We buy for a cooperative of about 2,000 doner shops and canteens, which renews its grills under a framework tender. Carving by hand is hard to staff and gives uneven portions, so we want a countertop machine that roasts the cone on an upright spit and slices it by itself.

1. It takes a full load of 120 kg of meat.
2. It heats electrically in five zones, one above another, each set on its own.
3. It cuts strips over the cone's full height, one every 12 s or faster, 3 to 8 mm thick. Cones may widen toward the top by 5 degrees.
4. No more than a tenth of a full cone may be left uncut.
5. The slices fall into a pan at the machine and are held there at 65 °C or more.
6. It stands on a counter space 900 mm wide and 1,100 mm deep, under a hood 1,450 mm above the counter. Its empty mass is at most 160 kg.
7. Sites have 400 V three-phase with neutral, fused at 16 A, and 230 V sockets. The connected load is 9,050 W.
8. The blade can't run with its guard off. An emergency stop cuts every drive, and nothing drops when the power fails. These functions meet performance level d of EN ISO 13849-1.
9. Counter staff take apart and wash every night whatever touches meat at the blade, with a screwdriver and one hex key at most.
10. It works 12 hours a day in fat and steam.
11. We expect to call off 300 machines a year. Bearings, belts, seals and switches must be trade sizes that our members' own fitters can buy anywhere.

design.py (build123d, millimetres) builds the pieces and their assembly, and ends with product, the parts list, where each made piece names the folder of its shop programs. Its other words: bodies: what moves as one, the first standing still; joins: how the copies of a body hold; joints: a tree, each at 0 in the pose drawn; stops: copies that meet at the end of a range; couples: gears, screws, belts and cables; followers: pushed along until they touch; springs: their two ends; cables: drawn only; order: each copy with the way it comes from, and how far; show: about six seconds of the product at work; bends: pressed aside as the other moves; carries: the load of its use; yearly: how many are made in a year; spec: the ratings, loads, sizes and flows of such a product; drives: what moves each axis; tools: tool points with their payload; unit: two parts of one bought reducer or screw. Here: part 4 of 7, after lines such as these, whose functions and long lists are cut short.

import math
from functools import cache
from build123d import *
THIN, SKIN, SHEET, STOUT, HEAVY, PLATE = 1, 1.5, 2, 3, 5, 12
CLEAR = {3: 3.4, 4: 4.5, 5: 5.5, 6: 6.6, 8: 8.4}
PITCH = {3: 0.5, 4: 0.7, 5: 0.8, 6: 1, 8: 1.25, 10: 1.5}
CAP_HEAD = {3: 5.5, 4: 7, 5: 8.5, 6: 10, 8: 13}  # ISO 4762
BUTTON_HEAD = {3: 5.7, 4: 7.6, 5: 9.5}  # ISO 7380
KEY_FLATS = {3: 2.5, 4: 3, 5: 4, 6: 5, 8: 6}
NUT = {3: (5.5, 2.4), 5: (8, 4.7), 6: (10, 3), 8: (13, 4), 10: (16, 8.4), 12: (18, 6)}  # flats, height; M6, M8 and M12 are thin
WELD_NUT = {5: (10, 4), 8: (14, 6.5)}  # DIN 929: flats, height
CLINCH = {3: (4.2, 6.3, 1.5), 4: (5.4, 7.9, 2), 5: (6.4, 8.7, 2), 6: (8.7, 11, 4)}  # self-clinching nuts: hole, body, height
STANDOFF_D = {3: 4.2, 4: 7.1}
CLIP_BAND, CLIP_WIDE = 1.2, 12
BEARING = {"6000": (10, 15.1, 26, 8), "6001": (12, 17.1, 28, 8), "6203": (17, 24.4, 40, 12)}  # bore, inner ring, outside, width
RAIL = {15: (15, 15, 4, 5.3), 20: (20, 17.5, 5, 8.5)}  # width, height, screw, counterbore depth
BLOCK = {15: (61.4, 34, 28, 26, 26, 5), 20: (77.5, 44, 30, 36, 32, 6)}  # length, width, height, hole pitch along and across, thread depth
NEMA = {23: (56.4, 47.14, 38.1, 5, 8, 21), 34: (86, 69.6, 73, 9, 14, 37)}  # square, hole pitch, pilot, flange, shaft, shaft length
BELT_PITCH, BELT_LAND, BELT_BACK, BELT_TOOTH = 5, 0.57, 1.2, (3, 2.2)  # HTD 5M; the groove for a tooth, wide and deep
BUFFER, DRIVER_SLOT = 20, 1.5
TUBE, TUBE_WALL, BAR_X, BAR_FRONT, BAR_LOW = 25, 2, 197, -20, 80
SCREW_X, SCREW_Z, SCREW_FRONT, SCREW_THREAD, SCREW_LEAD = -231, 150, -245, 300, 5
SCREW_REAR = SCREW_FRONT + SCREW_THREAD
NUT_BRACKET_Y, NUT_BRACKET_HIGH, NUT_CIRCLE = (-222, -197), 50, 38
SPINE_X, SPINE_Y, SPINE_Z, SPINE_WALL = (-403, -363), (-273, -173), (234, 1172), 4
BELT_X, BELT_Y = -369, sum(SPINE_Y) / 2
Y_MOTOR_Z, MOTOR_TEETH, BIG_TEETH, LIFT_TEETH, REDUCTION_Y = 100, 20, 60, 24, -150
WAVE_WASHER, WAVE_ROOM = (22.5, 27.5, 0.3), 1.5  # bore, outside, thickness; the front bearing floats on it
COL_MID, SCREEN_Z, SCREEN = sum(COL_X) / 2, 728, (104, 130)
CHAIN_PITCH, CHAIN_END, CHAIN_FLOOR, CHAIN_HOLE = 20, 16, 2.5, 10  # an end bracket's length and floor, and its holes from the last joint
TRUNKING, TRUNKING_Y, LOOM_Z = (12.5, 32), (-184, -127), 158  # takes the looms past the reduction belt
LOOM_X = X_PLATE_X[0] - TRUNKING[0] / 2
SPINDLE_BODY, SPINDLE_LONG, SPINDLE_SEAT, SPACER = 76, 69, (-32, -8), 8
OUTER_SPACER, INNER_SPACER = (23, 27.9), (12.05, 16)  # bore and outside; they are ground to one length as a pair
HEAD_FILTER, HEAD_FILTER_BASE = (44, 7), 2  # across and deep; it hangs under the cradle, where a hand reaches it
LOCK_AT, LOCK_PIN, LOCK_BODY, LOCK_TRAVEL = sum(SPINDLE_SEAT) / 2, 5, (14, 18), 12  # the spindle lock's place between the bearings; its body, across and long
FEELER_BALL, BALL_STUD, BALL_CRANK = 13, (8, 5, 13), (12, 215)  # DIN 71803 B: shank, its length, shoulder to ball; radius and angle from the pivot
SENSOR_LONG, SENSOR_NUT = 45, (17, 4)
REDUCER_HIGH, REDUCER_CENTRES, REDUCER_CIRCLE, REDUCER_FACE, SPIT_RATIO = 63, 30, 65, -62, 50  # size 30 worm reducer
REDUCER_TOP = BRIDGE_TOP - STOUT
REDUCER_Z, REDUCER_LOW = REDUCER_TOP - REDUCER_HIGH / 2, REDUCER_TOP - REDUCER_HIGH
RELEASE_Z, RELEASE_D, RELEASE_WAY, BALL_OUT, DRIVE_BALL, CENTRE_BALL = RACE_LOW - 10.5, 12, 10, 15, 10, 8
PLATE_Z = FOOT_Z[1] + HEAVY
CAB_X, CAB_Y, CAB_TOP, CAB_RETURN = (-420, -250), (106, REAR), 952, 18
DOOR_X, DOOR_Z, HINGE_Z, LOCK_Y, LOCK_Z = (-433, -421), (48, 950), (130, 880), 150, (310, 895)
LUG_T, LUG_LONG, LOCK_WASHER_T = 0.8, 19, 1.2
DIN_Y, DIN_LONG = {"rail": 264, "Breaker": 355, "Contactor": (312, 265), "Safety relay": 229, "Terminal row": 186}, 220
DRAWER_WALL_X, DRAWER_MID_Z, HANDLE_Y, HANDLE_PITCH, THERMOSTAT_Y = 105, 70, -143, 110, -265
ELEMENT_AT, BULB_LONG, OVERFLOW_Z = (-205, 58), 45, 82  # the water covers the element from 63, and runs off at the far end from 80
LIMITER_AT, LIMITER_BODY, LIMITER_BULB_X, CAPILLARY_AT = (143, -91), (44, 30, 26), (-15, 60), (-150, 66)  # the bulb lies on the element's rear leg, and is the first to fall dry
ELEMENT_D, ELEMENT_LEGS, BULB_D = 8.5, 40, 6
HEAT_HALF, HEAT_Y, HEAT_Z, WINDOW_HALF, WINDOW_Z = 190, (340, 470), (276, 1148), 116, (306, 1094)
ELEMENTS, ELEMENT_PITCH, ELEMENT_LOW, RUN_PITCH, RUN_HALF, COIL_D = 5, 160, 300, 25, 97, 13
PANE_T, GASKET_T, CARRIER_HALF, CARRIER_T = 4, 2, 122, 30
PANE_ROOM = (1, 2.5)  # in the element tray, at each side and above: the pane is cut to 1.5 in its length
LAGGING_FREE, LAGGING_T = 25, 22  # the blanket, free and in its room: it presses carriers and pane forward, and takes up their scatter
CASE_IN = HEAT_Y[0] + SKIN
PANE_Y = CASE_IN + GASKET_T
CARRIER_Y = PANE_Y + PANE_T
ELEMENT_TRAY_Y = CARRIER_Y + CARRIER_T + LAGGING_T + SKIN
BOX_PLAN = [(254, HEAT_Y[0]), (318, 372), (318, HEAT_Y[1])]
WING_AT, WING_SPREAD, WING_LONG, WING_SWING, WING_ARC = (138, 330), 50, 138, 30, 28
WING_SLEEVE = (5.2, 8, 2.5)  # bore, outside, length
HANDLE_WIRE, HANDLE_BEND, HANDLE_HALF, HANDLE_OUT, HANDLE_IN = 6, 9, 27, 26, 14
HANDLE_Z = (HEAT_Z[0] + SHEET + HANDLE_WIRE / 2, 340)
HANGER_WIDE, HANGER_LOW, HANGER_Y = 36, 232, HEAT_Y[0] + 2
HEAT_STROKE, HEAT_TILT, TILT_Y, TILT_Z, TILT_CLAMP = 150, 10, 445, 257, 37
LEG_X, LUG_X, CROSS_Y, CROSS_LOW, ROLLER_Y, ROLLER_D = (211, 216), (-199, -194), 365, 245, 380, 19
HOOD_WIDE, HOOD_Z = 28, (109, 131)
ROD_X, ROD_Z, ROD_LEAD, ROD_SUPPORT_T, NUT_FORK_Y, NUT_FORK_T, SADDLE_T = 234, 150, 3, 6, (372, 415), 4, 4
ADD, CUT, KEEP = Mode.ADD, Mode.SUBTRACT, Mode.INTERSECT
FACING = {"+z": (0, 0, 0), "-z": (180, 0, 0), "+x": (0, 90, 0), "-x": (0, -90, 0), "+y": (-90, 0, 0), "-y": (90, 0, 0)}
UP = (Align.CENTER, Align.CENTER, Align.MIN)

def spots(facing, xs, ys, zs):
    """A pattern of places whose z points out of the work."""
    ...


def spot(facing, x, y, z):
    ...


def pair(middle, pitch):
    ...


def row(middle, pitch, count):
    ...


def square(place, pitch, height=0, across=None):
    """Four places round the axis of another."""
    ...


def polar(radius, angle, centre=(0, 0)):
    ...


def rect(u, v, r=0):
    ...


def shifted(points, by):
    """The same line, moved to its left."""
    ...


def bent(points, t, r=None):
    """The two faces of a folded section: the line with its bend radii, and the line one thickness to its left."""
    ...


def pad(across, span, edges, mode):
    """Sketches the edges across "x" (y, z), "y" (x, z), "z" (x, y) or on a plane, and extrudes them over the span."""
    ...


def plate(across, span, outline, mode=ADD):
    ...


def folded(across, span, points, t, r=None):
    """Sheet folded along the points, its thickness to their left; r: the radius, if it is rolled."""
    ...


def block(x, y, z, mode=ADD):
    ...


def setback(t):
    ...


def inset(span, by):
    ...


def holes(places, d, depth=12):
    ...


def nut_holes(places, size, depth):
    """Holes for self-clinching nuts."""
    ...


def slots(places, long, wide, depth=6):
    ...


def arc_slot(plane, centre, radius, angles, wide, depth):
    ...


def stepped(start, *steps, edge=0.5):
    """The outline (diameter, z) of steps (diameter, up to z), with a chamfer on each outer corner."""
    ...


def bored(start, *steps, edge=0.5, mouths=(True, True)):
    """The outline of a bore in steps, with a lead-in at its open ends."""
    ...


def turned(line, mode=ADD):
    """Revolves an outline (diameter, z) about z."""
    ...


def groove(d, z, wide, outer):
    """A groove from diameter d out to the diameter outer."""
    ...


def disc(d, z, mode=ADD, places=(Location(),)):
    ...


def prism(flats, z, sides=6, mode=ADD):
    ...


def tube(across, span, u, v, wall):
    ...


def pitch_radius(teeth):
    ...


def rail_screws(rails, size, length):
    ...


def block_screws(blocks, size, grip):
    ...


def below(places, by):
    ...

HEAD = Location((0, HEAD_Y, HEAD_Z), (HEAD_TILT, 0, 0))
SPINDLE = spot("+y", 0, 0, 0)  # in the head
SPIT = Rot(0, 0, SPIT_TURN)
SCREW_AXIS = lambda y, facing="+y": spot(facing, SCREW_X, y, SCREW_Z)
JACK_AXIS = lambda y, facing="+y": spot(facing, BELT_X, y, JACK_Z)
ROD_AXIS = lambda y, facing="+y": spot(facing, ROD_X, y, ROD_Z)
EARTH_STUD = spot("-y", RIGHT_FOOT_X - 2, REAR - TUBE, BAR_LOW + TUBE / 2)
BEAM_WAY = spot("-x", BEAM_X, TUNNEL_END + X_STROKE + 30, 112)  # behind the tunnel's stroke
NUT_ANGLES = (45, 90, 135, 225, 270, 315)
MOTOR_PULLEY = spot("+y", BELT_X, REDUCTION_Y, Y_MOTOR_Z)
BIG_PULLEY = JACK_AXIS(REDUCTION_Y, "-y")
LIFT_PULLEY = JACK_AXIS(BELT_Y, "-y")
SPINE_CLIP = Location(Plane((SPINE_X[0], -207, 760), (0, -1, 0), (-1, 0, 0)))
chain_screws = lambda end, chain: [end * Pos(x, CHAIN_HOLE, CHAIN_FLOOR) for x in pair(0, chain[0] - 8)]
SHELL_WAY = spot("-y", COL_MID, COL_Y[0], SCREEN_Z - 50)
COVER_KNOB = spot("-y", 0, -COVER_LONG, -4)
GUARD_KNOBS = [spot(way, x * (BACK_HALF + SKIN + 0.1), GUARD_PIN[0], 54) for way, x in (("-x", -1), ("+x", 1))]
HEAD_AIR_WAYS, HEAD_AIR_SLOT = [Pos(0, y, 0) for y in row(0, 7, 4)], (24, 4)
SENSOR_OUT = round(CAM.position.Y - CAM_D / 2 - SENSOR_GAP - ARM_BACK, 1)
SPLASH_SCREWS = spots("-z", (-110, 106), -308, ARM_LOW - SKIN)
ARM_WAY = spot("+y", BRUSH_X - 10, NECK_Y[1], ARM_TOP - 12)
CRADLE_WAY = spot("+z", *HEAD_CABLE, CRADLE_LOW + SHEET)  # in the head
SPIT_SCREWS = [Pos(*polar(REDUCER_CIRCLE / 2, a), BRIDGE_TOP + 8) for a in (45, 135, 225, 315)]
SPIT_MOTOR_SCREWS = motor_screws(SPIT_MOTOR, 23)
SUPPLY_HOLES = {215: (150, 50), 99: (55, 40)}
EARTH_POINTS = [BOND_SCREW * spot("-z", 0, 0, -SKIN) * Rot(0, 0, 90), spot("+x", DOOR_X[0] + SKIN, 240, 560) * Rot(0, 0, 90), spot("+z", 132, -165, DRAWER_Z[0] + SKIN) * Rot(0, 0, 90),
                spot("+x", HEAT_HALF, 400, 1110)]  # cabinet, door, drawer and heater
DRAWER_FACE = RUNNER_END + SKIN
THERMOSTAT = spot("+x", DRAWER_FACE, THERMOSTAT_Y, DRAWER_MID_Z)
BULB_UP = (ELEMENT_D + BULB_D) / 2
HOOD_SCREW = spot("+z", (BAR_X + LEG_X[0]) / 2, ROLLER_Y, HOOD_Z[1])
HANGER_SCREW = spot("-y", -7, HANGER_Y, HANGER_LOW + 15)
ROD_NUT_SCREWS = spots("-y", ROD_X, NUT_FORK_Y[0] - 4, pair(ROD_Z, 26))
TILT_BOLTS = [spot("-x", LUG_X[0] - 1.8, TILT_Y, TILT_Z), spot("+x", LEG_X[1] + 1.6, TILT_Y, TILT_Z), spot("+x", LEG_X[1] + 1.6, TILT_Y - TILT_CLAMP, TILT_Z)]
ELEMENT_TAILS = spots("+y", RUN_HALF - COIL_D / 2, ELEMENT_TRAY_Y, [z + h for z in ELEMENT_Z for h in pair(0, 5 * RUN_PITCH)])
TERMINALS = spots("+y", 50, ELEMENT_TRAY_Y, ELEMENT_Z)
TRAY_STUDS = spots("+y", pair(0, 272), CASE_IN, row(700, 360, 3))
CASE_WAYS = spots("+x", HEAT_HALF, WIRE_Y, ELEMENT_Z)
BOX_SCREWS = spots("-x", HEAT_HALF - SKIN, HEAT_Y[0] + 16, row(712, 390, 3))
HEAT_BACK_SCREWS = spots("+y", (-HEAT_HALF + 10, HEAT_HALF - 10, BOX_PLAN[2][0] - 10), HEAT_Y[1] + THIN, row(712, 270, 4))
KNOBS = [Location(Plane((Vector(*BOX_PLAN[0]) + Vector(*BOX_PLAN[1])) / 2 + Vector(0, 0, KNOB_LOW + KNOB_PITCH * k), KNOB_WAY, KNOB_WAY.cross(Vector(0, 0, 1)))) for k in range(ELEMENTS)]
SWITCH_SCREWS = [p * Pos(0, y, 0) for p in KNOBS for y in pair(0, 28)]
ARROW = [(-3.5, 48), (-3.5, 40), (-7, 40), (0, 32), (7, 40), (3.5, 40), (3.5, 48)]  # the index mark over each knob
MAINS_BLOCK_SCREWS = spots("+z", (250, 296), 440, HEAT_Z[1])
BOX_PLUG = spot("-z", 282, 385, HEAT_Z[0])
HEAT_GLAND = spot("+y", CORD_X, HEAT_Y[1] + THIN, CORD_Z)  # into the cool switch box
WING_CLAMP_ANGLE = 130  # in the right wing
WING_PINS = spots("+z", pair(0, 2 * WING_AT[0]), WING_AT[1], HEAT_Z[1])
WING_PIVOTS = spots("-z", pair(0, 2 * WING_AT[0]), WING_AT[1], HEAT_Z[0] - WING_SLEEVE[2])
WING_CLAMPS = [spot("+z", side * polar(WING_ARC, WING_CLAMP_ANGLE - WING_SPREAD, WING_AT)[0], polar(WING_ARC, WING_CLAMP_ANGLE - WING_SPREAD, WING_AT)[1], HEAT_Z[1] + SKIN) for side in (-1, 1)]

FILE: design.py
def make_roller_hood():
    with BuildPart() as hood:
        y, z = pair(ROLLER_Y, HOOD_WIDE), HOOD_Z
        folded("x", (BAR_X, LEG_X[0]), [(y[1], z[0]), (y[1], z[1]), (y[0], z[1]), (y[0], z[0])], STOUT)
        holes([HOOD_SCREW], 4)  # the roller is oiled through it
    return hood.part


def make_nut_fork():
    with BuildPart() as fork:
        tip = ROD_X + 16
        folded("z", pair(ROD_Z, 44), [(tip, NUT_FORK_Y[1]), (LEG_X[1], NUT_FORK_Y[1]), (LEG_X[1], NUT_FORK_Y[0]), (tip, NUT_FORK_Y[0])], NUT_FORK_T)
        plate("y", inset(NUT_FORK_Y, -1), rect((LEG_X[0] - 20, tip), pair(ROD_Z, 44), 8), KEEP)
        holes([ROD_AXIS(NUT_FORK_Y[1])], 16.5, 50)
        holes(ROD_NUT_SCREWS, 4)
    return fork.part


# ---- Heater


def make_heater_case():
    with BuildPart() as case:
        h, y = HEAT_HALF, HEAT_Y
        folded("z", inset(HEAT_Z, SHEET), [(20 - h, y[1]), (-h, y[1]), (-h, y[0]), (h, y[0]), (h, y[1]), (h - 20, y[1])], SKIN)
        plate("y", (y[0], CASE_IN), rect(pair(0, 2 * WINDOW_HALF), WINDOW_Z, 14), CUT)
        holes(BOX_SCREWS, CLEAR[3], 3)
        nut_holes(HEAT_BACK_SCREWS[:8], 3, 4)
        for x in pair(0, 2 * HANDLE_HALF):
            plate("y", (y[0], CASE_IN), rect(pair(x, HANDLE_WIRE + 0.2), (HEAT_Z[0] - 5, HANDLE_Z[0] + HANDLE_WIRE / 2 + 0.1), 3), CUT)
        holes(CASE_WAYS, 16, 3)  # cable ways
        holes(TRAY_STUDS + EARTH_POINTS[3:], 5, 3)
    return case.part


def make_heater_lid(roof=False):
    with BuildPart() as lid:
        h, y, s = HEAT_HALF, HEAT_Y, setback(SKIN)
        ear = lambda x: [(x - 16, y[0], 3), (x - 7, WING_AT[1] - 7.5, 6), (x + 7, WING_AT[1] - 7.5, 6), (x + 16, y[0], 3)]
        plate("z", (HEAT_Z[1] - SHEET, HEAT_Z[1]) if roof else (HEAT_Z[0], HEAT_Z[0] + SHEET), [(-h, y[0], s), *ear(-WING_AT[0]), *ear(WING_AT[0]), (h, y[0], s), (h, y[1], s), (-h, y[1], s)])
        nut_holes(WING_PINS + WING_CLAMPS if roof else WING_PIVOTS, 5, 8)
    return lid.part


def make_heater_roof():
    return make_heater_lid(True)


def make_hanger():  # under each wing's hinge
    with BuildPart() as hanger:
        x = pair(0, HANGER_WIDE)
        folded("x", x, [(HANGER_Y + 21, HEAT_Z[0]), (HANGER_Y, HEAT_Z[0]), (HANGER_Y, HANGER_LOW)], STOUT)
        plate("y", (HANGER_Y, HANGER_Y + 21), [(x[0], HANGER_LOW, 6), (x[1], HANGER_LOW, 6), (x[1], HEAT_Z[0]), (x[0], HEAT_Z[0])], KEEP)
        holes([HANGER_SCREW], 6)
        holes([HANGER_SCREW * Pos(11, -8, 0)], 5)
    return hanger.part


def make_saddle():
    with BuildPart() as saddle:
        x, low = (LUG_X[1] + 0.3, LEG_X[0]), CROSS_LOW + 2
        folded("y", (TILT_Y - TILT_CLAMP - 11, TILT_Y + 11), [(x[1], low), (x[1], HEAT_Z[0]), (x[0], HEAT_Z[0]), (x[0], low)], SADDLE_T)
        holes(TILT_BOLTS, CLEAR[8], 14)
    return saddle.part


def make_element_tray():  # lies on its back, its y is the heater's height
    with BuildPart() as tray:
        half, deep, s = CARRIER_HALF + PANE_ROOM[0] + SKIN, ELEMENT_TRAY_Y - CASE_IN, setback(SKIN)
        high = (ELEMENT_LOW - SKIN, ELEMENT_LOW + ELEMENTS * ELEMENT_PITCH + PANE_ROOM[1] + SKIN)
        folded("y", inset(high, s), [(-146, deep - SKIN), (-half, deep - SKIN), (-half, 0), (half, 0), (half, deep - SKIN), (146, deep - SKIN)], SKIN)
        folded("x", pair(0, 2 * (half - s)), [(high[0], deep - 0.5), (high[0], 0), (high[1], 0), (high[1], deep - 0.5)], SKIN)
        seen = lambda places, z: [Pos(p.position.X, p.position.Z, z) for p in places]
        holes(seen(ELEMENT_TAILS, SKIN), 15, 3)
        nut_holes(seen(TERMINALS, SKIN), 3, 3)
        holes(seen(TRAY_STUDS, deep), 6, 3)
    return tray.part


def make_heater_back():
    with BuildPart() as back:
        plate("y", (HEAT_Y[1], HEAT_Y[1] + THIN), rect((-HEAT_HALF + 1, BOX_PLAN[2][0] - 1), inset(HEAT_Z, 1), 3))
        holes(HEAT_BACK_SCREWS, CLEAR[3])
        holes([HEAT_GLAND], 25.3)
        slots(spots("+y", row(0, 60, 5), HEAT_Y[1] + THIN, (310, 325, 1099, 1114)), 45, 4)  # vents
    return back.part


BOX_LINE = [(HEAT_HALF, HEAT_Y[0] + 28), (HEAT_HALF, HEAT_Y[0]), *BOX_PLAN, (BOX_PLAN[2][0] - 20, HEAT_Y[1])]


def make_switch_box(marks=True):
    with BuildPart() as box:
        folded("z", inset(HEAT_Z, SHEET), BOX_LINE, SKIN)
        holes(KNOBS, 10, 3)
        holes(SWITCH_SCREWS, CLEAR[4], 3)
        nut_holes(BOX_SCREWS + HEAT_BACK_SCREWS[8:], 3, 5)
        for knob in KNOBS if marks else []:
            plate(Plane(knob), (0, -0.3), shifted(ARROW, 0.15) + shifted(ARROW, -0.15)[::-1], CUT)
    return box.part


def make_box_lid(roof=False):
    with BuildPart() as lid:
        plate("z", (HEAT_Z[1] - SHEET, HEAT_Z[1]) if roof else (HEAT_Z[0], HEAT_Z[0] + SHEET), bent(BOX_LINE, SKIN)[0][1:-1] + [(HEAT_HALF, HEAT_Y[1])])
        holes(MAINS_BLOCK_SCREWS if roof else [BOX_PLUG], CLEAR[4] if roof else 25.3)
    return lid.part


def make_box_roof():
    return make_box_lid(True)


def make_right_wing():  # x runs out along the wing from its hinge
    with BuildPart() as wing:
        face, z = -13, (HEAT_Z[0] - SKIN - 0.5, HEAT_Z[1] + SKIN)
        s = setback(SKIN)
        folded("z", inset(z, s + 1), [(0, face), (WING_LONG, face), polar(24, -38, (WING_LONG, face))], SKIN)
        block((84, 200), (-60, 0), (0, PLATE_Z + 12), CUT)  # clears the meat plate
        folded("x", (0, 26), [(0, z[1]), (face, z[1]), (face, z[0]), (0, z[0])], SKIN)
        root = face + s
        plate("z", (z[1] - SKIN, z[1]), [(0, root), (26, root), (26, 6, 8), (4, 37, 10), (-26, 31, 8), (-37, 8, 6), (-8, root + 1.5), (0, root + 1.5)])
        plate("z", (z[0], z[0] + SKIN), [(0, root), (26, root), (10, 8, 5), (-8, 8, 6), (-8, root + 1.5, 3), (0, root + 1.5)])
        disc(WING_SLEEVE[1] + 0.4, z, CUT)
        arc_slot(Plane.XY.offset(z[1] - SKIN), (0, 0), WING_ARC, (WING_CLAMP_ANGLE - 5, WING_CLAMP_ANGLE - 5 + WING_SWING), 5.3, SKIN)
    return wing.part


def make_left_wing():
    with BuildPart() as wing:
        add(make_right_wing())
        mirror(about=Plane.YZ, mode=Mode.REPLACE)
    return wing.part


def make_wing_pin():
    with BuildPart() as pin:
        turned(stepped(-5, (5, 0), (WING_SLEEVE[1], 6), (5, 19)))
        groove(3.8, -1.3, 1.3, 5.1)
    return pin.part


def make_pane_handle():  # welded to the case and its floor, it meets the large plate 32 before the glass does
    with BuildPart() as handle:
        front, back, (low, top) = HEAT_Y[0] - HANDLE_OUT, HEAT_Y[0] + HANDLE_IN, HANDLE_Z
        side = lambda x: [(x, back, low), (x, front, low), (x, front, top)]
        with BuildLine() as line:
            FilletPolyline(*side(-HANDLE_HALF), *side(HANDLE_HALF)[::-1], radius=HANDLE_BEND)
        with BuildSketch(Plane((-HANDLE_HALF, back, low), z_dir=(0, 1, 0))):
            Circle(HANDLE_WIRE / 2)
        sweep(path=line.wire())
    return handle.part


# ---- Standard parts


def socket(size, top, depth):
    prism(KEY_FLATS[size], (top - depth, top), mode=CUT)


@cache
def standard(code):
    """A fastener, pin or ball by its name in the catalogue."""
    kind, size = code.split()
    d, long = (*(float(v) for v in size.lstrip("M").split("x")), 0)[:2]
    shank = [(d - 1.2 * PITCH.get(d, 1), -long), (d, 0.6 * PITCH.get(d, 1) - long)]
    with BuildPart() as part:
        if kind == "ISO4762":
            turned(shank + [(d, 0), (CAP_HEAD[d], 0), (CAP_HEAD[d], 0.9 * d), (CAP_HEAD[d] - 0.2 * d, d)])
            socket(d, d, 0.55 * d)
        elif kind == "ISO7380":
            turned(shank + [(d, 0), (BUTTON_HEAD[d], 0), (BUTTON_HEAD[d], 0.1 * d), (0.85 * BUTTON_HEAD[d], 0.3 * d), (0.5 * BUTTON_HEAD[d], 0.55 * d)])
            prism(0.62 * d, (0.2 * d, 0.55 * d), mode=CUT)
        elif kind == "ISO10642":
            turned(shank + [(d, -0.62 * d), (2.24 * d, 0)])
            prism(0.66 * d, (-0.44 * d, 0), mode=CUT)
        elif kind == "ISO4026":
            turned(shank + [(d, 0)])
            prism(d / 2, (-0.4 * d, 0), mode=CUT)
        elif kind in ("ISO4032", "ISO4035"):
            prism(NUT[d][0], (0, NUT[d][1]))
            disc(d, (0, NUT[d][1]), CUT)
        elif kind == "ISO7089":
            disc(2 * d, (0, 1.6))
            disc(d + 0.4, (0, 1.6), CUT)
        elif kind == "ISO2338":
            turned(stepped(0, (d, long), edge=d / 10))
        elif kind == "STUD":
            turned([(d, 0), (d, long - 0.6), (d - 1.2, long)])
        elif kind == "STANDOFF":
            disc(STANDOFF_D[d], (0, long))
            disc(d, (0, long), CUT)
        elif kind == "CLINCH":
            shank, body, high = CLINCH[d]
            turned([(shank, -0.9), (shank, 0), (body, 0), (body, high)])
            disc(d, (-0.9, high), CUT)
        else:
            Sphere(d / 2)
    return part.part


@cache
def make_ring(bore, outer, high):
    with BuildPart() as ring:
        disc(outer, (0, high))
        disc(bore, (0, high), CUT)
    return ring.part


def inner_ring(name):
    return make_ring(*BEARING[name][:2], BEARING[name][3])


def outer_ring(name):
    return make_ring(BEARING[name][1] + 0.6, *BEARING[name][2:])


def make_circlip(bore, outer, thick):
    with BuildPart() as clip:
        add(make_ring(bore, outer, thick))
        block(pair(0, bore / 4), (-outer, 0), (0, thick), CUT)
    return clip.part


def make_seal(bore, outer):
    with BuildPart() as seal:
        disc(outer, (0, 7))
        turned([(bore + 3, 0), (bore, 3), (bore + 2, 7)], CUT)
    return seal.part


def make_wave_washer():  # as fitted, 0.2 higher than its room; it is 2.5 high when free
    with BuildPart() as wave:
        bore, outer, t = WAVE_WASHER
        for k in range(7):
            with BuildSketch(Plane.XZ.rotated((0, 0, 15 * k))):
                with Locations(((bore + outer) / 4, t / 2 + (WAVE_ROOM + 0.2 - t) * math.sin(math.radians(30 * k)) ** 2)):
                    Rectangle((outer - bore) / 2, t)
        loft()
    with BuildPart() as washer:
        with PolarLocations(0, 4):
            add(wave.part)
    return washer.part


def make_o_ring():
    with BuildPart() as ring:
        Torus(5.4, 0.65)  # as squeezed
    return ring.part


def make_key(wide, long):
    with BuildPart() as key:
        with BuildSketch() as outline:
            SlotOverall(long, wide)
        extrude(outline.sketch, amount=wide)
    return key.part


def make_spring_pin(d, long):
    with BuildPart() as pin:
        turned(stepped(-long / 2, (d, long / 2)))
        disc(0.6 * d, pair(0, long), CUT)
    return pin.part


def make_thin_nut(d, flats, high):
    with BuildPart() as nut:
        prism(flats, (0, high))
        disc(d, (0, high), CUT)
    return nut.part


def make_gland(d):
    with BuildPart() as gland:
        turned([(d, -8), (d, 0), (d - 0.8, 0), (d - 0.8, 5.5), (d + 5.3, 5.5), (d + 5.3, 19), (d - 0.8, 25)])
        prism(d + 3, (0, 3.5))
        disc(d / 2, (-8, 25), CUT)
    return gland.part


def make_blanking_plug():
    with BuildPart() as plug:
        turned([(25, -8), (25, 0), (32, 0), (32, 10), (28, 15), (16, 17)])
        disc(20, (-8, 12), CUT)
    return plug.part


def make_earth_lug():
    with BuildPart() as lug:
        disc(9.5, (0, LUG_T))
        block((0, 10), pair(0, 4), (0, LUG_T))
        disc(4.6, (9, LUG_LONG), places=[spot("+x", 0, 0, 2.3)])
        disc(5.3, (0, LUG_T), CUT)
    return lug.part


def make_grommet(hole, bore, t):
    with BuildPart() as grommet:
        turned([(hole + 3, -t - 1.5), (hole + 4, -t), (hole, -t), (hole, 0), (hole + 4, 0), (hole + 3, 1.5)])
        disc(bore, (-t - 1.5, 1.5), CUT)
    return grommet.part


def clip_eye(bore):
    """Where the cable lies in a P-clip, from its screw."""
    return Pos(-bore / 2 - 8, 0, bore / 2 + CLIP_BAND)


def make_clip(bore, screw):
    with BuildPart() as clip:
        eye = [clip_eye(bore) * Rot(90, 0, 0)]
        disc(bore + 2 * CLIP_BAND, pair(0, CLIP_WIDE), places=eye)
        block((eye[0].position.X, 6), pair(0, CLIP_WIDE), (0, 2 * CLIP_BAND))
        disc(bore, pair(0, CLIP_WIDE), CUT, eye)
        disc(screw + 0.4, (0, 2 * CLIP_BAND), CUT)
    return clip.part


def make_buffer():
    with BuildPart() as buffer:
        turned(stepped(-8, (6, 0), (BUFFER, BUFFER), edge=0.8))
    return buffer.part


def make_foot(base, high, top):
    with BuildPart() as foot:
        turned([(base, 0), (base, high / 3), (18, high), (10, high), (10, top - 1), (8, top)])
    return foot.part


def make_earth_stud():
    with BuildPart() as stud:
        turned(stepped(-5, (5, 0.5), (6, 20)))
        prism(11, (0.5, 5))
    return stud.part


def make_wing_screw():
    with BuildPart() as screw:
        turned([(6.8, 0), (8, 0.6), (8, 25), (16, 25), (12.5, 35)])
        plate("y", pair(0, 4), [(-6, 26), (6, 26), (19, 28, 4), (19, 44, 6), (-19, 44, 6), (-19, 28, 4)])
    return screw.part


def make_ball_knob():  # DIN 319
    with BuildPart() as knob:
        with Locations((0, 0, 10)):
            Sphere(12.5)
        disc(25, (-5, 0), CUT)
        disc(6, (0, 10), CUT)
    return knob.part


def make_ball_stud():  # DIN 71803 B
    with BuildPart() as stud:
        shank, long, high = BALL_STUD
        turned([(shank, -long), (shank, 0), (FEELER_BALL, 0), (FEELER_BALL, 2), (6.5, 4), (6.5, high)])
        with Locations((0, 0, high)):
            Sphere(FEELER_BALL / 2)
    return stud.part


def make_lock_body():
    with BuildPart() as body:
        d, long = LOCK_BODY
        turned(stepped(-10, (10, 0), (d, long)))
        for side in (-1, 1):
            block(sorted((side * 6, side * d)), pair(0, d), (long - 4, long), CUT)  # spanner flats
        turned([(LOCK_PIN + 0.06, -10), (LOCK_PIN + 0.06, 3), (9.06, 3), (9.06, long)], CUT)
    return body.part


def make_lock_pin():  # its own spring holds it back, 1.5 off the inner spacer
    with BuildPart() as pin:
        turned(stepped(1.5 + (INNER_SPACER[1] - SPINDLE_BODY) / 2, (LOCK_PIN, 3 + LOCK_TRAVEL), (9, LOCK_BODY[1] + LOCK_TRAVEL)))
    return pin.part


def make_chain_end(chain):
    """A drag chain's end bracket, open at the top, where the looms are tied down."""
    inner, outer, high, _ = chain
    with BuildPart() as end:
        plate("x", pair(0, outer), [(0, 0), (CHAIN_END, 0), (CHAIN_END, high / 2), (CHAIN_END / 2, high), (0, high)])
        block(pair(0, inner), (0, CHAIN_END), (CHAIN_FLOOR, high), CUT)
        holes(chain_screws(Location(), chain), CLEAR[3], CHAIN_FLOOR)
    return end.part


def make_trunking():  # its lid is drawn shut, in one with it
    with BuildPart() as duct:
        tube("y", TRUNKING_Y, pair(LOOM_X, TRUNKING[0]), pair(LOOM_Z, TRUNKING[1]), THIN)
    return duct.part


# ---- Bought drive parts


def rail_outline(size, play=0):
    half, high = RAIL[size][0] / 2 + play, RAIL[size][1]
    side = [(half, 0), (half, 0.35 * high + play), (half - size / 8, 0.5 * high + play), (half - size / 8, 0.7 * high - play), (half, 0.85 * high - play), (half, high + 0.3 * bool(play))]
    return side + [(-y, z) for y, z in side[::-1]]


@cache
def make_rail(size, length):
    with BuildPart() as rail:
        plate("x", pair(0, length), rail_outline(size))
        seats = rail_screws([Location()], size, length)
        holes(seats, CLEAR[RAIL[size][2]])
        holes(below(seats, -RAIL[size][3]), CAP_HEAD[RAIL[size][2]] + 0.5, RAIL[size][3])
    return rail.part


@cache
def make_block(size):
    with BuildPart() as carriage:
        long, wide, high = BLOCK[size][:3]
        block(pair(0, long), pair(0, wide), (4.5, high))
        plate("x", pair(0, long), rail_outline(size, 0.03), CUT)
        holes(block_screws([Location()], size, 0), RAIL[size][2], BLOCK[size][5])
    return carriage.part


def make_ball_screw():
    with BuildPart() as screw:
        turned(stepped(-SCREW_THREAD - 11, (10, -SCREW_THREAD), (16, 0), (12, 36), (10, 51)))
        groove(9.6, -SCREW_THREAD - 9.1, 1.1, 11)
    return screw.part


def make_ball_nut():
    with BuildPart() as nut:
        turned(stepped(-40, (28, 0), (48, 10), edge=0.8))
        block(pair(0, 40), pair(0, 50), (-40, 10), KEEP)
        disc(16.1, (-40, 10), CUT)
        holes([Pos(*polar(NUT_CIRCLE / 2, a), 10) for a in NUT_ANGLES], CLEAR[5], 10)
    return nut.part


def make_coupling():
    with BuildPart() as coupling:
        turned(stepped(-12.5, (25, 12.5)))
        turned(bored(-12.5, (8, 0.5), (10, 12.5), edge=0.3), CUT)
    return coupling.part


@cache
def make_motor(size, long, tail=None):
    """The case with its flange on z = 0; tail: the diameter and length of an encoder or brake."""
    side, pitch, pilot, thick, shaft, _ = NEMA[size]
    with BuildPart() as motor:
        plate("z", (-long, 0), rect(pair(0, side), pair(0, side), 4))
        disc(pilot, (0, 1.6))
        if tail:
            disc(tail[0], (-long - tail[1], -long))
        for x, y in ((x, y) for x in (-1, 1) for y in (-1, 1)):
            block(sorted((x * (pitch / 2 - side / 11), x * side)), sorted((y * (pitch / 2 - side / 11), y * side)), (-long, -thick), CUT)
        holes(square(Location(), pitch), 5.1 if size == 23 else 6.5, thick)
        disc(shaft + 0.06, (-20, 1.6), CUT)
    return motor.part


@cache
def make_motor_shaft(size, flat=False):
    d, long = NEMA[size][4:]
    with BuildPart() as shaft:
        turned(stepped(-19.9, (d, long)))
        if size == 34:
            block((4, 9), pair(0, 5), (long - 27, long - 2))  # key
        if flat:
            block((d / 2 - 0.5, d), pair(0, d), (long - 15, long), CUT)
    return shaft.part


def pulley_hub(bore):
    return bore + 12


def pulley_screw(place, bore, belt):
    """Where the set screw stands in a pulley's hub."""
    return place * spot("+y", 0, bore / 2 + 5, -belt / 2 - 6.5)


def make_pulley(teeth, belt, bore, key=0):
    """An HTD 5M pulley, drawn over its teeth; without a key it is an idler on its own bearings."""
    outer, half = 2 * (pitch_radius(teeth) - BELT_LAND), belt / 2 + 1
    rim = outer + 5 * (teeth < BIG_TEETH)  # the big one has no flanges: the belt slides on from the side
    with BuildPart() as pulley:
        disc(outer, (-half - 1.5, half + 1.5))
        disc(rim, (half, half + 1.5), places=[Location(), Rot(180, 0, 0)])
        if key:
            disc(pulley_hub(bore), (-half - 9.5, -half))
            block((0, bore / 2 + key / 2), pair(0, key), (-half - 9.5, half + 1.5), CUT)
            holes([pulley_screw(Location(), bore, belt) * Pos(0, 0, 2)], 5, 10)
        disc(bore, (-half - 9.5, half + 1.5), CUT)
    return pulley.part


def make_belt(y, wide, low, high):
    """A toothed belt round two pulleys (height, teeth)."""  # its teeth are left off
    with BuildPart() as belt:
        for grow, mode in ((BELT_BACK, ADD), (-BELT_LAND, CUT)):
            (z0, r0), (z1, r1) = ((z, pitch_radius(teeth) + grow) for z, teeth in (low, high))
            lean = -math.degrees(math.asin((r1 - r0) / (z1 - z0)))
            under, over = ([polar(r, a, (BELT_X, z)) for a in (lean, way, 180 - lean)] for r, z, way in ((r0, z0, -90), (r1, z1, 90)))
            pad("y", pair(y, wide), [Edge.make_three_point_arc(*under), Edge.make_three_point_arc(*over), *(Edge.make_line(under[k], over[k]) for k in (0, 2))], mode)
    return belt.part


def make_encoder():
    with BuildPart() as case:
        disc(30, (0, 12))
        plate("z", (0, 3), rect(pair(0, 54), pair(0, 10), 4))
        disc(24.2, (0, 10.5), CUT)
        holes(spots("+z", pair(0, 46), 0, 3), CLEAR[3], 3)
    return case.part


def make_block_sensor():
    with BuildPart() as sensor:
        plate("z", (0, 16), rect((-19, 26), pair(0, 17), 1))
        holes(spots("+z", (-14, -2), 0, 16), CLEAR[3], 16)
    return sensor.part


def make_junction():
    with BuildPart() as box:
        plate("z", (0, 20), rect(pair(0, 50), pair(0, 84), 3))
        holes(spots("+z", 0, pair(0, 70), 4), CLEAR[4], 4)
        holes(spots("+z", 0, pair(0, 70), 20), 8, 16)
    return box.part


def make_barrel_sensor():
    with BuildPart() as sensor:
        turned(stepped(SENSOR_OUT - SENSOR_LONG, (12, SENSOR_OUT)))
    return sensor.part


WORM_AT = spot("+x", 0, REDUCER_CENTRES, REDUCER_Z)


def make_reducer():
    with BuildPart() as case:
        plate("z", (REDUCER_LOW, REDUCER_TOP), rect(pair(0, 81), (-39, 57), 6))
        disc(44, (REDUCER_FACE, -40), places=[WORM_AT])
        plate("x", (REDUCER_FACE, REDUCER_FACE + 9), rect(pair(REDUCER_CENTRES, NEMA[23][0]), pair(REDUCER_Z, NEMA[23][0]), 4))
        disc(25.06, (REDUCER_LOW, REDUCER_TOP), CUT)
        disc(44.2, pair(REDUCER_Z, 16.1), CUT)
        disc(15.06, (REDUCER_FACE, 30.05), CUT, [WORM_AT])
        disc(NEMA[23][2] + 0.1, (REDUCER_FACE, REDUCER_FACE + 6), CUT, [WORM_AT])
        holes(below(SPIT_SCREWS, 8 + STOUT), 6, 11)
        holes(SPIT_MOTOR_SCREWS, 5, 14)
    return case.part


def make_worm_wheel():
    with BuildPart() as wheel:
        disc(25, (REDUCER_LOW, REDUCER_TOP))
        disc(44, pair(REDUCER_Z, 16))
        disc(14, (REDUCER_LOW, REDUCER_TOP), CUT)
        block((0, 9.3), pair(0, 5), (REDUCER_LOW, REDUCER_TOP), CUT)
    return wheel.part

def make_worm():
    with BuildPart() as worm:
        disc(15, (REDUCER_FACE + 6.5, 30))
        disc(8, (REDUCER_FACE, REDUCER_FACE + 21), CUT)
        block((3.5, 5), pair(0, 6), (REDUCER_FACE + 6.5, REDUCER_FACE + 21))
    return worm.part


ROD_END = 420


def make_rod():
    with BuildPart() as rod:
        turned(stepped(BAR_FRONT - 30, (8, BAR_FRONT + 1.2), (12, ROD_END)))
        holes([spot("+x", 4, 0, BAR_FRONT - 12)], 3, 8)
    return rod.part


def make_roller_stud():
    with BuildPart() as stud:
        turned(stepped(-8, (6, 0), (13, 0.95), (10, 9.05), (13, 10.5), edge=0.3))
        socket(5, 10.5, 3)
    return stud.part


def make_rod_nut():
    with BuildPart() as nut:
        turned(stepped(-4, (34, 0), (16, 25)))
        block(pair(0, 22), pair(0, 40), (-4, 25), KEEP)
        disc(12.1, (-4, 25), CUT)
        holes(spots("+z", 0, pair(0, 26), 0), CLEAR[4], 4)
    return nut.part


def make_bush():
    with BuildPart() as bush:
        turned([(12, -6), (12, 0), (16, 0), (16, 1.1)])
        disc(8.06, (-6, 1.1), CUT)
    return bush.part


def make_rod_knob():  # it slips on its hub at 0.15 N m: 70 to 115 N on the heater, and the pane handle bears 150
    with BuildPart() as knob:
        turned([(18, 12.1), (34, 16)])
        prism(49, (16, 30), 7)
        fillet(knob.edges().filter_by(Axis.Z).filter_by(lambda e: e.length > 13), 5)
        chamfer(knob.faces().sort_by(Axis.Z)[-1].edges(), 1.5)
        disc(14.06, (12, 26.1), CUT)
    return knob.part


def make_knob_hub():
    with BuildPart() as hub:
        turned([(18, 0), (18, 12), (14, 12), (14, 26)])
        disc(8, (0, 24), CUT)
        holes([spot("+x", 9, 0, 5.9)], 3, 18)
    return hub.part


# ---- Bought controls and electrics


def make_screen_case():
    with BuildPart() as case:
        plate("z", (0, 6), rect(pair(0, SCREEN[0]), pair(0, SCREEN[1]), 3))
        chamfer(case.faces().sort_by(Axis.Z)[-1].edges(), 1.5)
        block(pair(0, 92.8), pair(0, 118.8), (-26, 0))
        plate("y", pair(0, 30), [(-47, -SKIN), (-46.4, -6), (46.4, -6), (47, -SKIN)])  # the clips
        block(pair(0, 90), pair(0, 114), (4, 6), CUT)
    return case.part


def make_screen_face():
    with BuildPart() as face:
        block(pair(0, 90), pair(0, 114), (4, 5.5))
        block(pair(0, 54), pair(0, 72), (4, 5.5), CUT)
    return face.part


def make_screen_glass():
    with BuildPart() as glass:
        block(pair(0, 54), pair(0, 72), (4, 5))
    return glass.part


def make_keypad():
    with BuildPart() as keypad:
        corners = [(-28.5, 0), (28.5, 0), (36, 84), (-36, 84)]
        pad("z", (0, 1), [Edge.make_line(corners[k - 1], corners[k]) for k in (0, 1, 2)] + [Edge.make_three_point_arc(corners[2], (0, 96), corners[3])], ADD)
        keys = [(side * x, y) for x, y in ((12, 19), (14, 43), (16, 67)) for side in (-1, 1)]
        with Locations(*[(x, y, 1) for x, y in keys]):
            Cone(8, 7, 1, align=UP)
        disc(3, (1, 1.5), places=[Pos(x - 9, y + 6) for x, y in keys])
    return keypad.part


def make_stop_plate():
    with BuildPart() as legend:
        plate("z", (0, 1), rect(pair(0, 42), (-23, 29), 3))
        disc(22.3, (0, 1), CUT)
    return legend.part


def make_stop_body():
    with BuildPart() as body:
        turned(stepped(-14, (22, 1), (29.5, 12)))
        disc(18.1, (0, 12), CUT)
        groove(21, -12, 1.5, 23)
    return body.part


def make_stop_head():
    with BuildPart() as head:
        turned([(18, 5), (18, 17), (30, 18), (39, 22), (40, 24), (40, 30), (37, 33), (20, 34)])
    return head.part


def make_stop_contacts():
    with BuildPart() as contacts:
        block(pair(0, 38), pair(0, 20), (-46, -14))
        disc(24, (-14, -10.5))
        turned([(22, -14), (22, -12), (21, -12), (21, -10.5)], CUT)
    return contacts.part


FAN_PITCH = {40: 32, 80: 71.5, 120: 105}


def make_fan(size, thick):
    with BuildPart() as fan:
        plate("z", (0, thick), rect(pair(0, size), pair(0, size), size / 20))
        disc(size - 3, (0, thick), CUT)
        disc(0.4 * size, (0, thick))
        with PolarLocations(size / 3, 5):
            Box(size / 3, size / 5, 1, align=UP)
        holes(square(Location(), FAN_PITCH[size], thick), 3 if size == 40 else 4, thick)
    return fan.part


def make_filter(wide, high, thick, fan, hole):
    with BuildPart() as felt:
        block(pair(0, wide), pair(0, high), (0, thick))
        holes(square(Location(), FAN_PITCH[fan], thick), hole, thick)
    return felt.part


def make_head_filter():  # a fan filter for the 40 mm fan: base, washable mat and snap-on cover are drawn as one
    across, deep = HEAD_FILTER
    with BuildPart() as unit:
        plate("z", (0, deep), rect(pair(0, across), pair(0, across), 3))
        seats = square(Location(), FAN_PITCH[40], deep)
        holes(seats, CLEAR[3], deep)
        holes(seats, 6.5, deep - HEAD_FILTER_BASE)
        slots([Pos(0, 0, deep) * way for way in HEAD_AIR_WAYS], *HEAD_AIR_SLOT, deep)
    return unit.part


def make_supply(long, wide):
    with BuildPart() as supply:
        block(pair(0, long), pair(0, wide), (0, 30))
        block((long / 2 - 14, long / 2), pair(0, wide - 4), (16, 30), CUT)  # over the terminals
        holes(square(Rot(180, 0, 0), SUPPLY_HOLES[long][0], 0, SUPPLY_HOLES[long][1]), 4, 6)
    return supply.part


def make_driver():
    with BuildPart() as driver:
        block(pair(0, 34), pair(0, 120), (0, 3))
        block(pair(0, 34), pair(0, 100), (3, 76))
        holes(spots("+z", 0, pair(0, 112), 3), CLEAR[4], 3)
    return driver.part


DIN_LINE = [(-17.5, 7.5), (-17.5, 6.5), (-13.5, 6.5), (-13.5, 0), (13.5, 0), (13.5, 6.5), (17.5, 6.5), (17.5, 7.5)]  # EN 60715


def make_din_rail():
    with BuildPart() as rail:
        plate("x", pair(0, DIN_LONG), DIN_LINE + [(12.5, 7.5), (12.5, 1), (-12.5, 1), (-12.5, 7.5)])
        holes(spots("+z", pair(0, DIN_LONG - 24), 0, 1), CLEAR[4], 1)
    return rail.part


def make_din_unit(wide, high, deep):
    with BuildPart() as unit:
        plate("x", pair(0, wide), [(-high / 2, 4), (high / 2, 4), (high / 2, deep - 16), (22.5, deep - 16), (22.5, deep), (-22.5, deep), (-22.5, deep - 16), (-high / 2, deep - 16)])
        plate("x", pair(0, wide), [(-17, 4), (17, 4), (17, 6.5), (17.5, 6.5), (17.5, 7.5), (-17.5, 7.5), (-17.5, 6.5), (-17, 6.5)], CUT)
    return unit.part


def make_d_sub():
    with BuildPart() as sub:
        block(pair(0, 69.4), pair(0, 12.5), (0, 1))
        plate("z", (-9, 7), rect(pair(0, 55), pair(0, 10.7), 2))
        holes(spots("+z", pair(0, 63.5), 0, 1), 3.1, 1)
    return sub.part


def make_hinge_half(upper):
    way = 1 if upper else -1
    with BuildPart() as half:
        disc(10, sorted((0, way * 25)))
        block(sorted((0, -way * 9)), (-5, -3), sorted((way, way * 25)))
        disc(6.06 if upper else 6, (0, 18), CUT if upper else ADD)
    return half.part


LOCK_GRIP = CAB_X[0] + SKIN - DOOR_X[0]


def make_lock_barrel():
    with BuildPart() as barrel:
        turned(stepped(-LOCK_GRIP + 0.1, (19, 0), (23, 2.5)))
        disc(13.06, (-LOCK_GRIP, 2.5), CUT)
    return barrel.part


def make_lock_plug():
    with BuildPart() as plug:
        disc(13, (-LOCK_GRIP, 2.5))
        block(pair(0, 8), pair(0, 8), (-LOCK_GRIP - 1.8, -LOCK_GRIP))
        block(pair(0, 7.5), pair(0, 1.6), (-3, 2.5), CUT)
        disc(5, (-LOCK_GRIP - 2, -LOCK_GRIP + 6), CUT)
    return plug.part


def make_lock_cam():
    with BuildPart() as cam:
        plate("z", (-LOCK_GRIP - 2, -LOCK_GRIP), rect((-8, 35), pair(0, 16), 6))
        block(pair(0, 8), pair(0, 8), (-LOCK_GRIP - 2, -LOCK_GRIP), CUT)
    return cam.part


def make_main_switch():
    with BuildPart() as switch:
        plate("z", (0, 5), rect(pair(0, 48), pair(0, 48), 4))
        disc(22, (-45, 0))
        disc(6.06, (-10.1, 5), CUT)
    return switch.part


def make_grip_knob(d, foot, ticks=()):
    """A skirted knob with a grip bar and the ticks of its scale; its hollow back hides two screws."""
    with BuildPart() as knob:
        turned([(d, foot), (d, foot + 5), (d - 4, foot + 8)])
        plate("z", (foot + 8, foot + 21), rect(pair(0, d / 6), pair(0, 0.7 * d), 2))
        disc(d - 3, (foot, foot + 2.5), CUT)
        for angle in ticks:
            slots([Pos(*polar(d / 2 - 5.5, angle), foot + 8) * Rot(0, 0, angle)], 4, 1, 0.3)
        add(make_switch_spindle(), mode=CUT)
    return knob.part


@cache
def make_switch_spindle():
    with BuildPart() as spindle:
        disc(6, (-10, 15))
        block((1.6, 3), pair(0, 6), (3, 15), CUT)
    return spindle.part


def make_thermostat_knob():
    with BuildPart() as knob:
        turned([(42, 0.5), (42, 5), (34, 8)])
        prism(33, (8, 24), 8)
        chamfer(knob.faces().sort_by(Axis.Z)[-1].edges(), 1.5)
        disc(38, (0.5, 3), CUT)
        add(make_switch_spindle(), mode=CUT)
    return knob.part


def make_switch_body(wide, high, deep):
    """An energy regulator or thermostat behind its panel, with two M4 holes 28 apart."""
    with BuildPart() as body:
        plate("z", (-deep, 0), rect(pair(0, wide), pair(0, high), 3))
        holes(spots("+z", pair(0, 28), 0, 0), 4, 8)
        disc(6.06, (-9, 0), CUT)
    return body.part


def make_bulb():
    with BuildPart() as bulb:
        turned(stepped(-BULB_LONG, (BULB_D, -8), (10, 0)))
        prism(14, (0, 4))
    return bulb.part


def make_limiter():
    with BuildPart() as limiter:
        wide, high, deep = LIMITER_BODY
        plate("z", (-deep, 0), rect(pair(0, wide), pair(0, high), 3))
        holes(spots("+z", pair(0, 28), 0, 0), 4, 8)
        turned(stepped(0, (8, 6)))  # the reset button under its cap
    return limiter.part


def make_limiter_bulb():
    with BuildPart() as bulb:
        turned(stepped(0, (BULB_D, LIMITER_BULB_X[1] - LIMITER_BULB_X[0]), edge=1.5))
    return bulb.part


def make_capillary_gland():
    with BuildPart() as gland:
        turned(stepped(-8, (10, 0)))
        prism(14, (0, 4))
        disc(1.3, (-8, 4), CUT)
    return gland.part


def make_bulb_clip():  # drawn as it sits, sprung open over bulb and element
    with BuildPart() as clip:
        lean = math.degrees(math.asin((ELEMENT_D - BULB_D) / 2 / BULB_UP))
        for grow, mode in ((0.4, ADD), (-0.02, CUT)):
            under, over = ([polar(d / 2 + grow, a, (0, z)) for a in (lean, way, 180 - lean)] for d, z, way in ((ELEMENT_D, 0, -90), (BULB_D, BULB_UP, 90)))
            pad("x", pair(0, 8), [Edge.make_three_point_arc(*under), Edge.make_three_point_arc(*over), *(Edge.make_line(under[k], over[k]) for k in (0, 2))], mode)
        block(pair(0, 8), pair(0, 6), (-ELEMENT_D, 0), CUT)
    return clip.part


def make_bath_element():
    with BuildPart() as element:
        half = ELEMENT_LEGS / 2
        with BuildLine() as line:
            FilletPolyline((-half, 0, 0), (-half, 0, -240), (half, 0, -240), (half, 0, 0), radius=18)
        with BuildSketch(Pos(-half, 0, 0)):
            Circle(ELEMENT_D / 2)
        sweep(path=line.wire())
        legs = [Pos(x, 0, 0) for x in pair(0, ELEMENT_LEGS)]
        disc(19, (-4, 0), places=legs)
        disc(14, (0, 12), places=legs)
        disc(4, (12, 26), places=legs)
    return element.part


def make_drawer_handle():
    with BuildPart() as handle:
        half = HANDLE_PITCH / 2
        plate("y", pair(0, 22), [(-half - 11, 0), (9 - half, 0), (18 - half, 26, 6), (half - 18, 26, 6), (half - 9, 0), (half + 11, 0), (half - 2, 38, 8), (2 - half, 38, 8)])
        holes(spots("-z", pair(0, HANDLE_PITCH), 0, 0), 6, 10)
    return handle.part


def make_plug():
    with BuildPart() as plug:
        turned([(36, 0), (36, 18), (26, 24), (14, 44), (11, 56)])
        disc(4.8, (-19, 0), places=[Pos(x, 0, 0) for x in pair(0, 19)])
    return plug.part


def make_pane():
    with BuildPart() as pane:
        block(pair(0, 2 * CARRIER_HALF), (PANE_Y, CARRIER_Y), (ELEMENT_LOW, ELEMENT_LOW + ELEMENTS * ELEMENT_PITCH))
    return pane.part


def make_gasket():
    with BuildPart() as tape:
        block(pair(0, 2 * CARRIER_HALF), (CASE_IN, PANE_Y), (ELEMENT_LOW, ELEMENT_LOW + ELEMENTS * ELEMENT_PITCH))
        block(pair(0, 2 * WINDOW_HALF), (CASE_IN, PANE_Y), WINDOW_Z, CUT)
    return tape.part


COIL_END = RUN_HALF - COIL_D / 2


def make_carrier():
    with BuildPart() as carrier:
        block(pair(0, 2 * CARRIER_HALF), (0, CARRIER_T), pair(0, ELEMENT_PITCH))
        plate("y", (0, COIL_D + 1), rect(pair(0, 2 * RUN_HALF + 8), pair(0, ELEMENT_PITCH - 14), 10), CUT)
        disc(14, (CARRIER_T, CARRIER_T + LAGGING_T + 6), places=spots("+y", COIL_END, 0, pair(0, 5 * RUN_PITCH)))
    return carrier.part


def make_coil():
    with BuildPart() as coil:
        y, runs, turn = 1 + COIL_D / 2, row(0, RUN_PITCH, 6), COIL_END - RUN_PITCH / 2
        with BuildLine() as line:
            for k, z in enumerate(runs):
                Line((-turn, y, z), (turn if 0 < k < 5 else RUN_HALF, y, z))
                side = 1 if k % 2 else -1
                if k < 5:
                    ThreePointArc((side * turn, y, z), (side * COIL_END, y, z + RUN_PITCH / 2), (side * turn, y, z + RUN_PITCH))
        with BuildSketch(Plane((RUN_HALF, y, runs[0]), z_dir=(1, 0, 0))):
            Circle(COIL_D / 2)
        sweep(path=line.wire())
    return coil.part


def make_lagging():  # at its free thickness, into the carriers that it presses on
    with BuildPart() as lagging:
        y = ELEMENT_TRAY_Y - SKIN
        block(pair(0, 2 * CARRIER_HALF - 3), (y - LAGGING_FREE, y), (ELEMENT_LOW + 2, ELEMENT_LOW + ELEMENTS * ELEMENT_PITCH - 2))
        holes(ELEMENT_TAILS, 14.4, 40)
        holes(TERMINALS, 8, 8)
    return lagging.part


def make_terminal():
    with BuildPart() as terminal:
        plate("z", (0, 16), rect(pair(0, 20), pair(0, 24), 2))
        disc(CLEAR[3], (0, 16), CUT)
        disc(6.5, (6, 16), CUT)
    return terminal.part


def make_mains_block():
    with BuildPart() as terminal:
        top = HEAT_Z[1] - SHEET
        block((240, 306), (422, 458), (top - 26, top))
        holes(MAINS_BLOCK_SCREWS, 4, 12)
    return terminal.part


# ---- Where the standard parts go

within = lambda frame, places: [frame * p for p in places]
ON_SPINDLE, X_SCREW, JACK, ROD = HEAD * SPINDLE, SCREW_AXIS(SCREW_REAR), JACK_AXIS(0), ROD_AXIS(0)
X_BEARINGS = [SCREW_AXIS(SCREW_REAR + BEARING["6001"][3] * k) for k in range(2)]
FLOATING_BEARING = SCREW_AXIS(SCREW_FRONT, "-y")
JACK_BEARINGS = [JACK_AXIS(SPINE_Y[0], "-y"), JACK_AXIS(SPINE_Y[1])]
SPINDLE_BEARINGS = [ON_SPINDLE * Pos(0, 0, z) for z in (SPINDLE_SEAT[0], SPINDLE_SEAT[1] - BEARING["6001"][3])]
SPINDLE_SPACER = ON_SPINDLE * Pos(0, 0, SPINDLE_SEAT[0] + BEARING["6001"][3])
RELEASE = SPIT * spot("+y", 0, 0, RELEASE_Z)
ROD_KNOB = ROD_AXIS(BAR_FRONT - 6.1, "-y")
DOOR_AT = Location(Plane((DOOR_X[0], 0, 0), (0, 1, 0), (1, 0, 0)))
TRAY_AT = Location(Plane((0, ELEMENT_TRAY_Y, 0), (1, 0, 0), (0, -1, 0)))
HANDLE_AT = Location(Plane((DRAWER_FACE, HANDLE_Y, DRAWER_MID_Z), (0, 1, 0), (1, 0, 0)))
THERMOSTAT_AT = THERMOSTAT * Rot(0, 0, 90)
PLUGS = [Pos(182, 104, 19), spot("-x", -150, 450, 18)]
THUMB_SCREWS = within(HEAD, [COVER_KNOB] + GUARD_KNOBS) + SPLASH_SCREWS
GROMMETS = {  # places, hole, bore, sheet
    "Grommet": (CASE_WAYS, 16, 12, SKIN), "Beam grommet": ([BEAM_WAY], 24, 19, HEAVY), "Shell grommet": ([SHELL_WAY], 20, 15, SKIN),
    "Arm grommet": ([ARM_WAY], 14, 11, SHEET), "Cradle grommet": ([HEAD * CRADLE_WAY], 16, 12, SHEET)}
SADDLE_NUTS = [Location((x, bolt.position.Y, TILT_Z), FACING[way]) for bolt, x, way in zip(TILT_BOLTS, (LUG_X[1] + 0.3 + SADDLE_T, *[LEG_X[0] - SADDLE_T] * 2), ("+x", "-x", "-x"))]
ON_EARTH_NUT = EARTH_STUD * Pos(0, 0, WELD_NUT[5][1])
PULLEYS = {"Motor pulley": (MOTOR_PULLEY, MOTOR_TEETH, 9, 14, 5), "Big pulley": (BIG_PULLEY, BIG_TEETH, 9, 12, 4), "Lift pulley": (LIFT_PULLEY, LIFT_TEETH, 15, 15, 5)}  # place, teeth, belt, bore, key
FILTER_T = 3
SPINE_CLIP_SCREWS = below([SPINE_CLIP], -2 * CLIP_BAND)
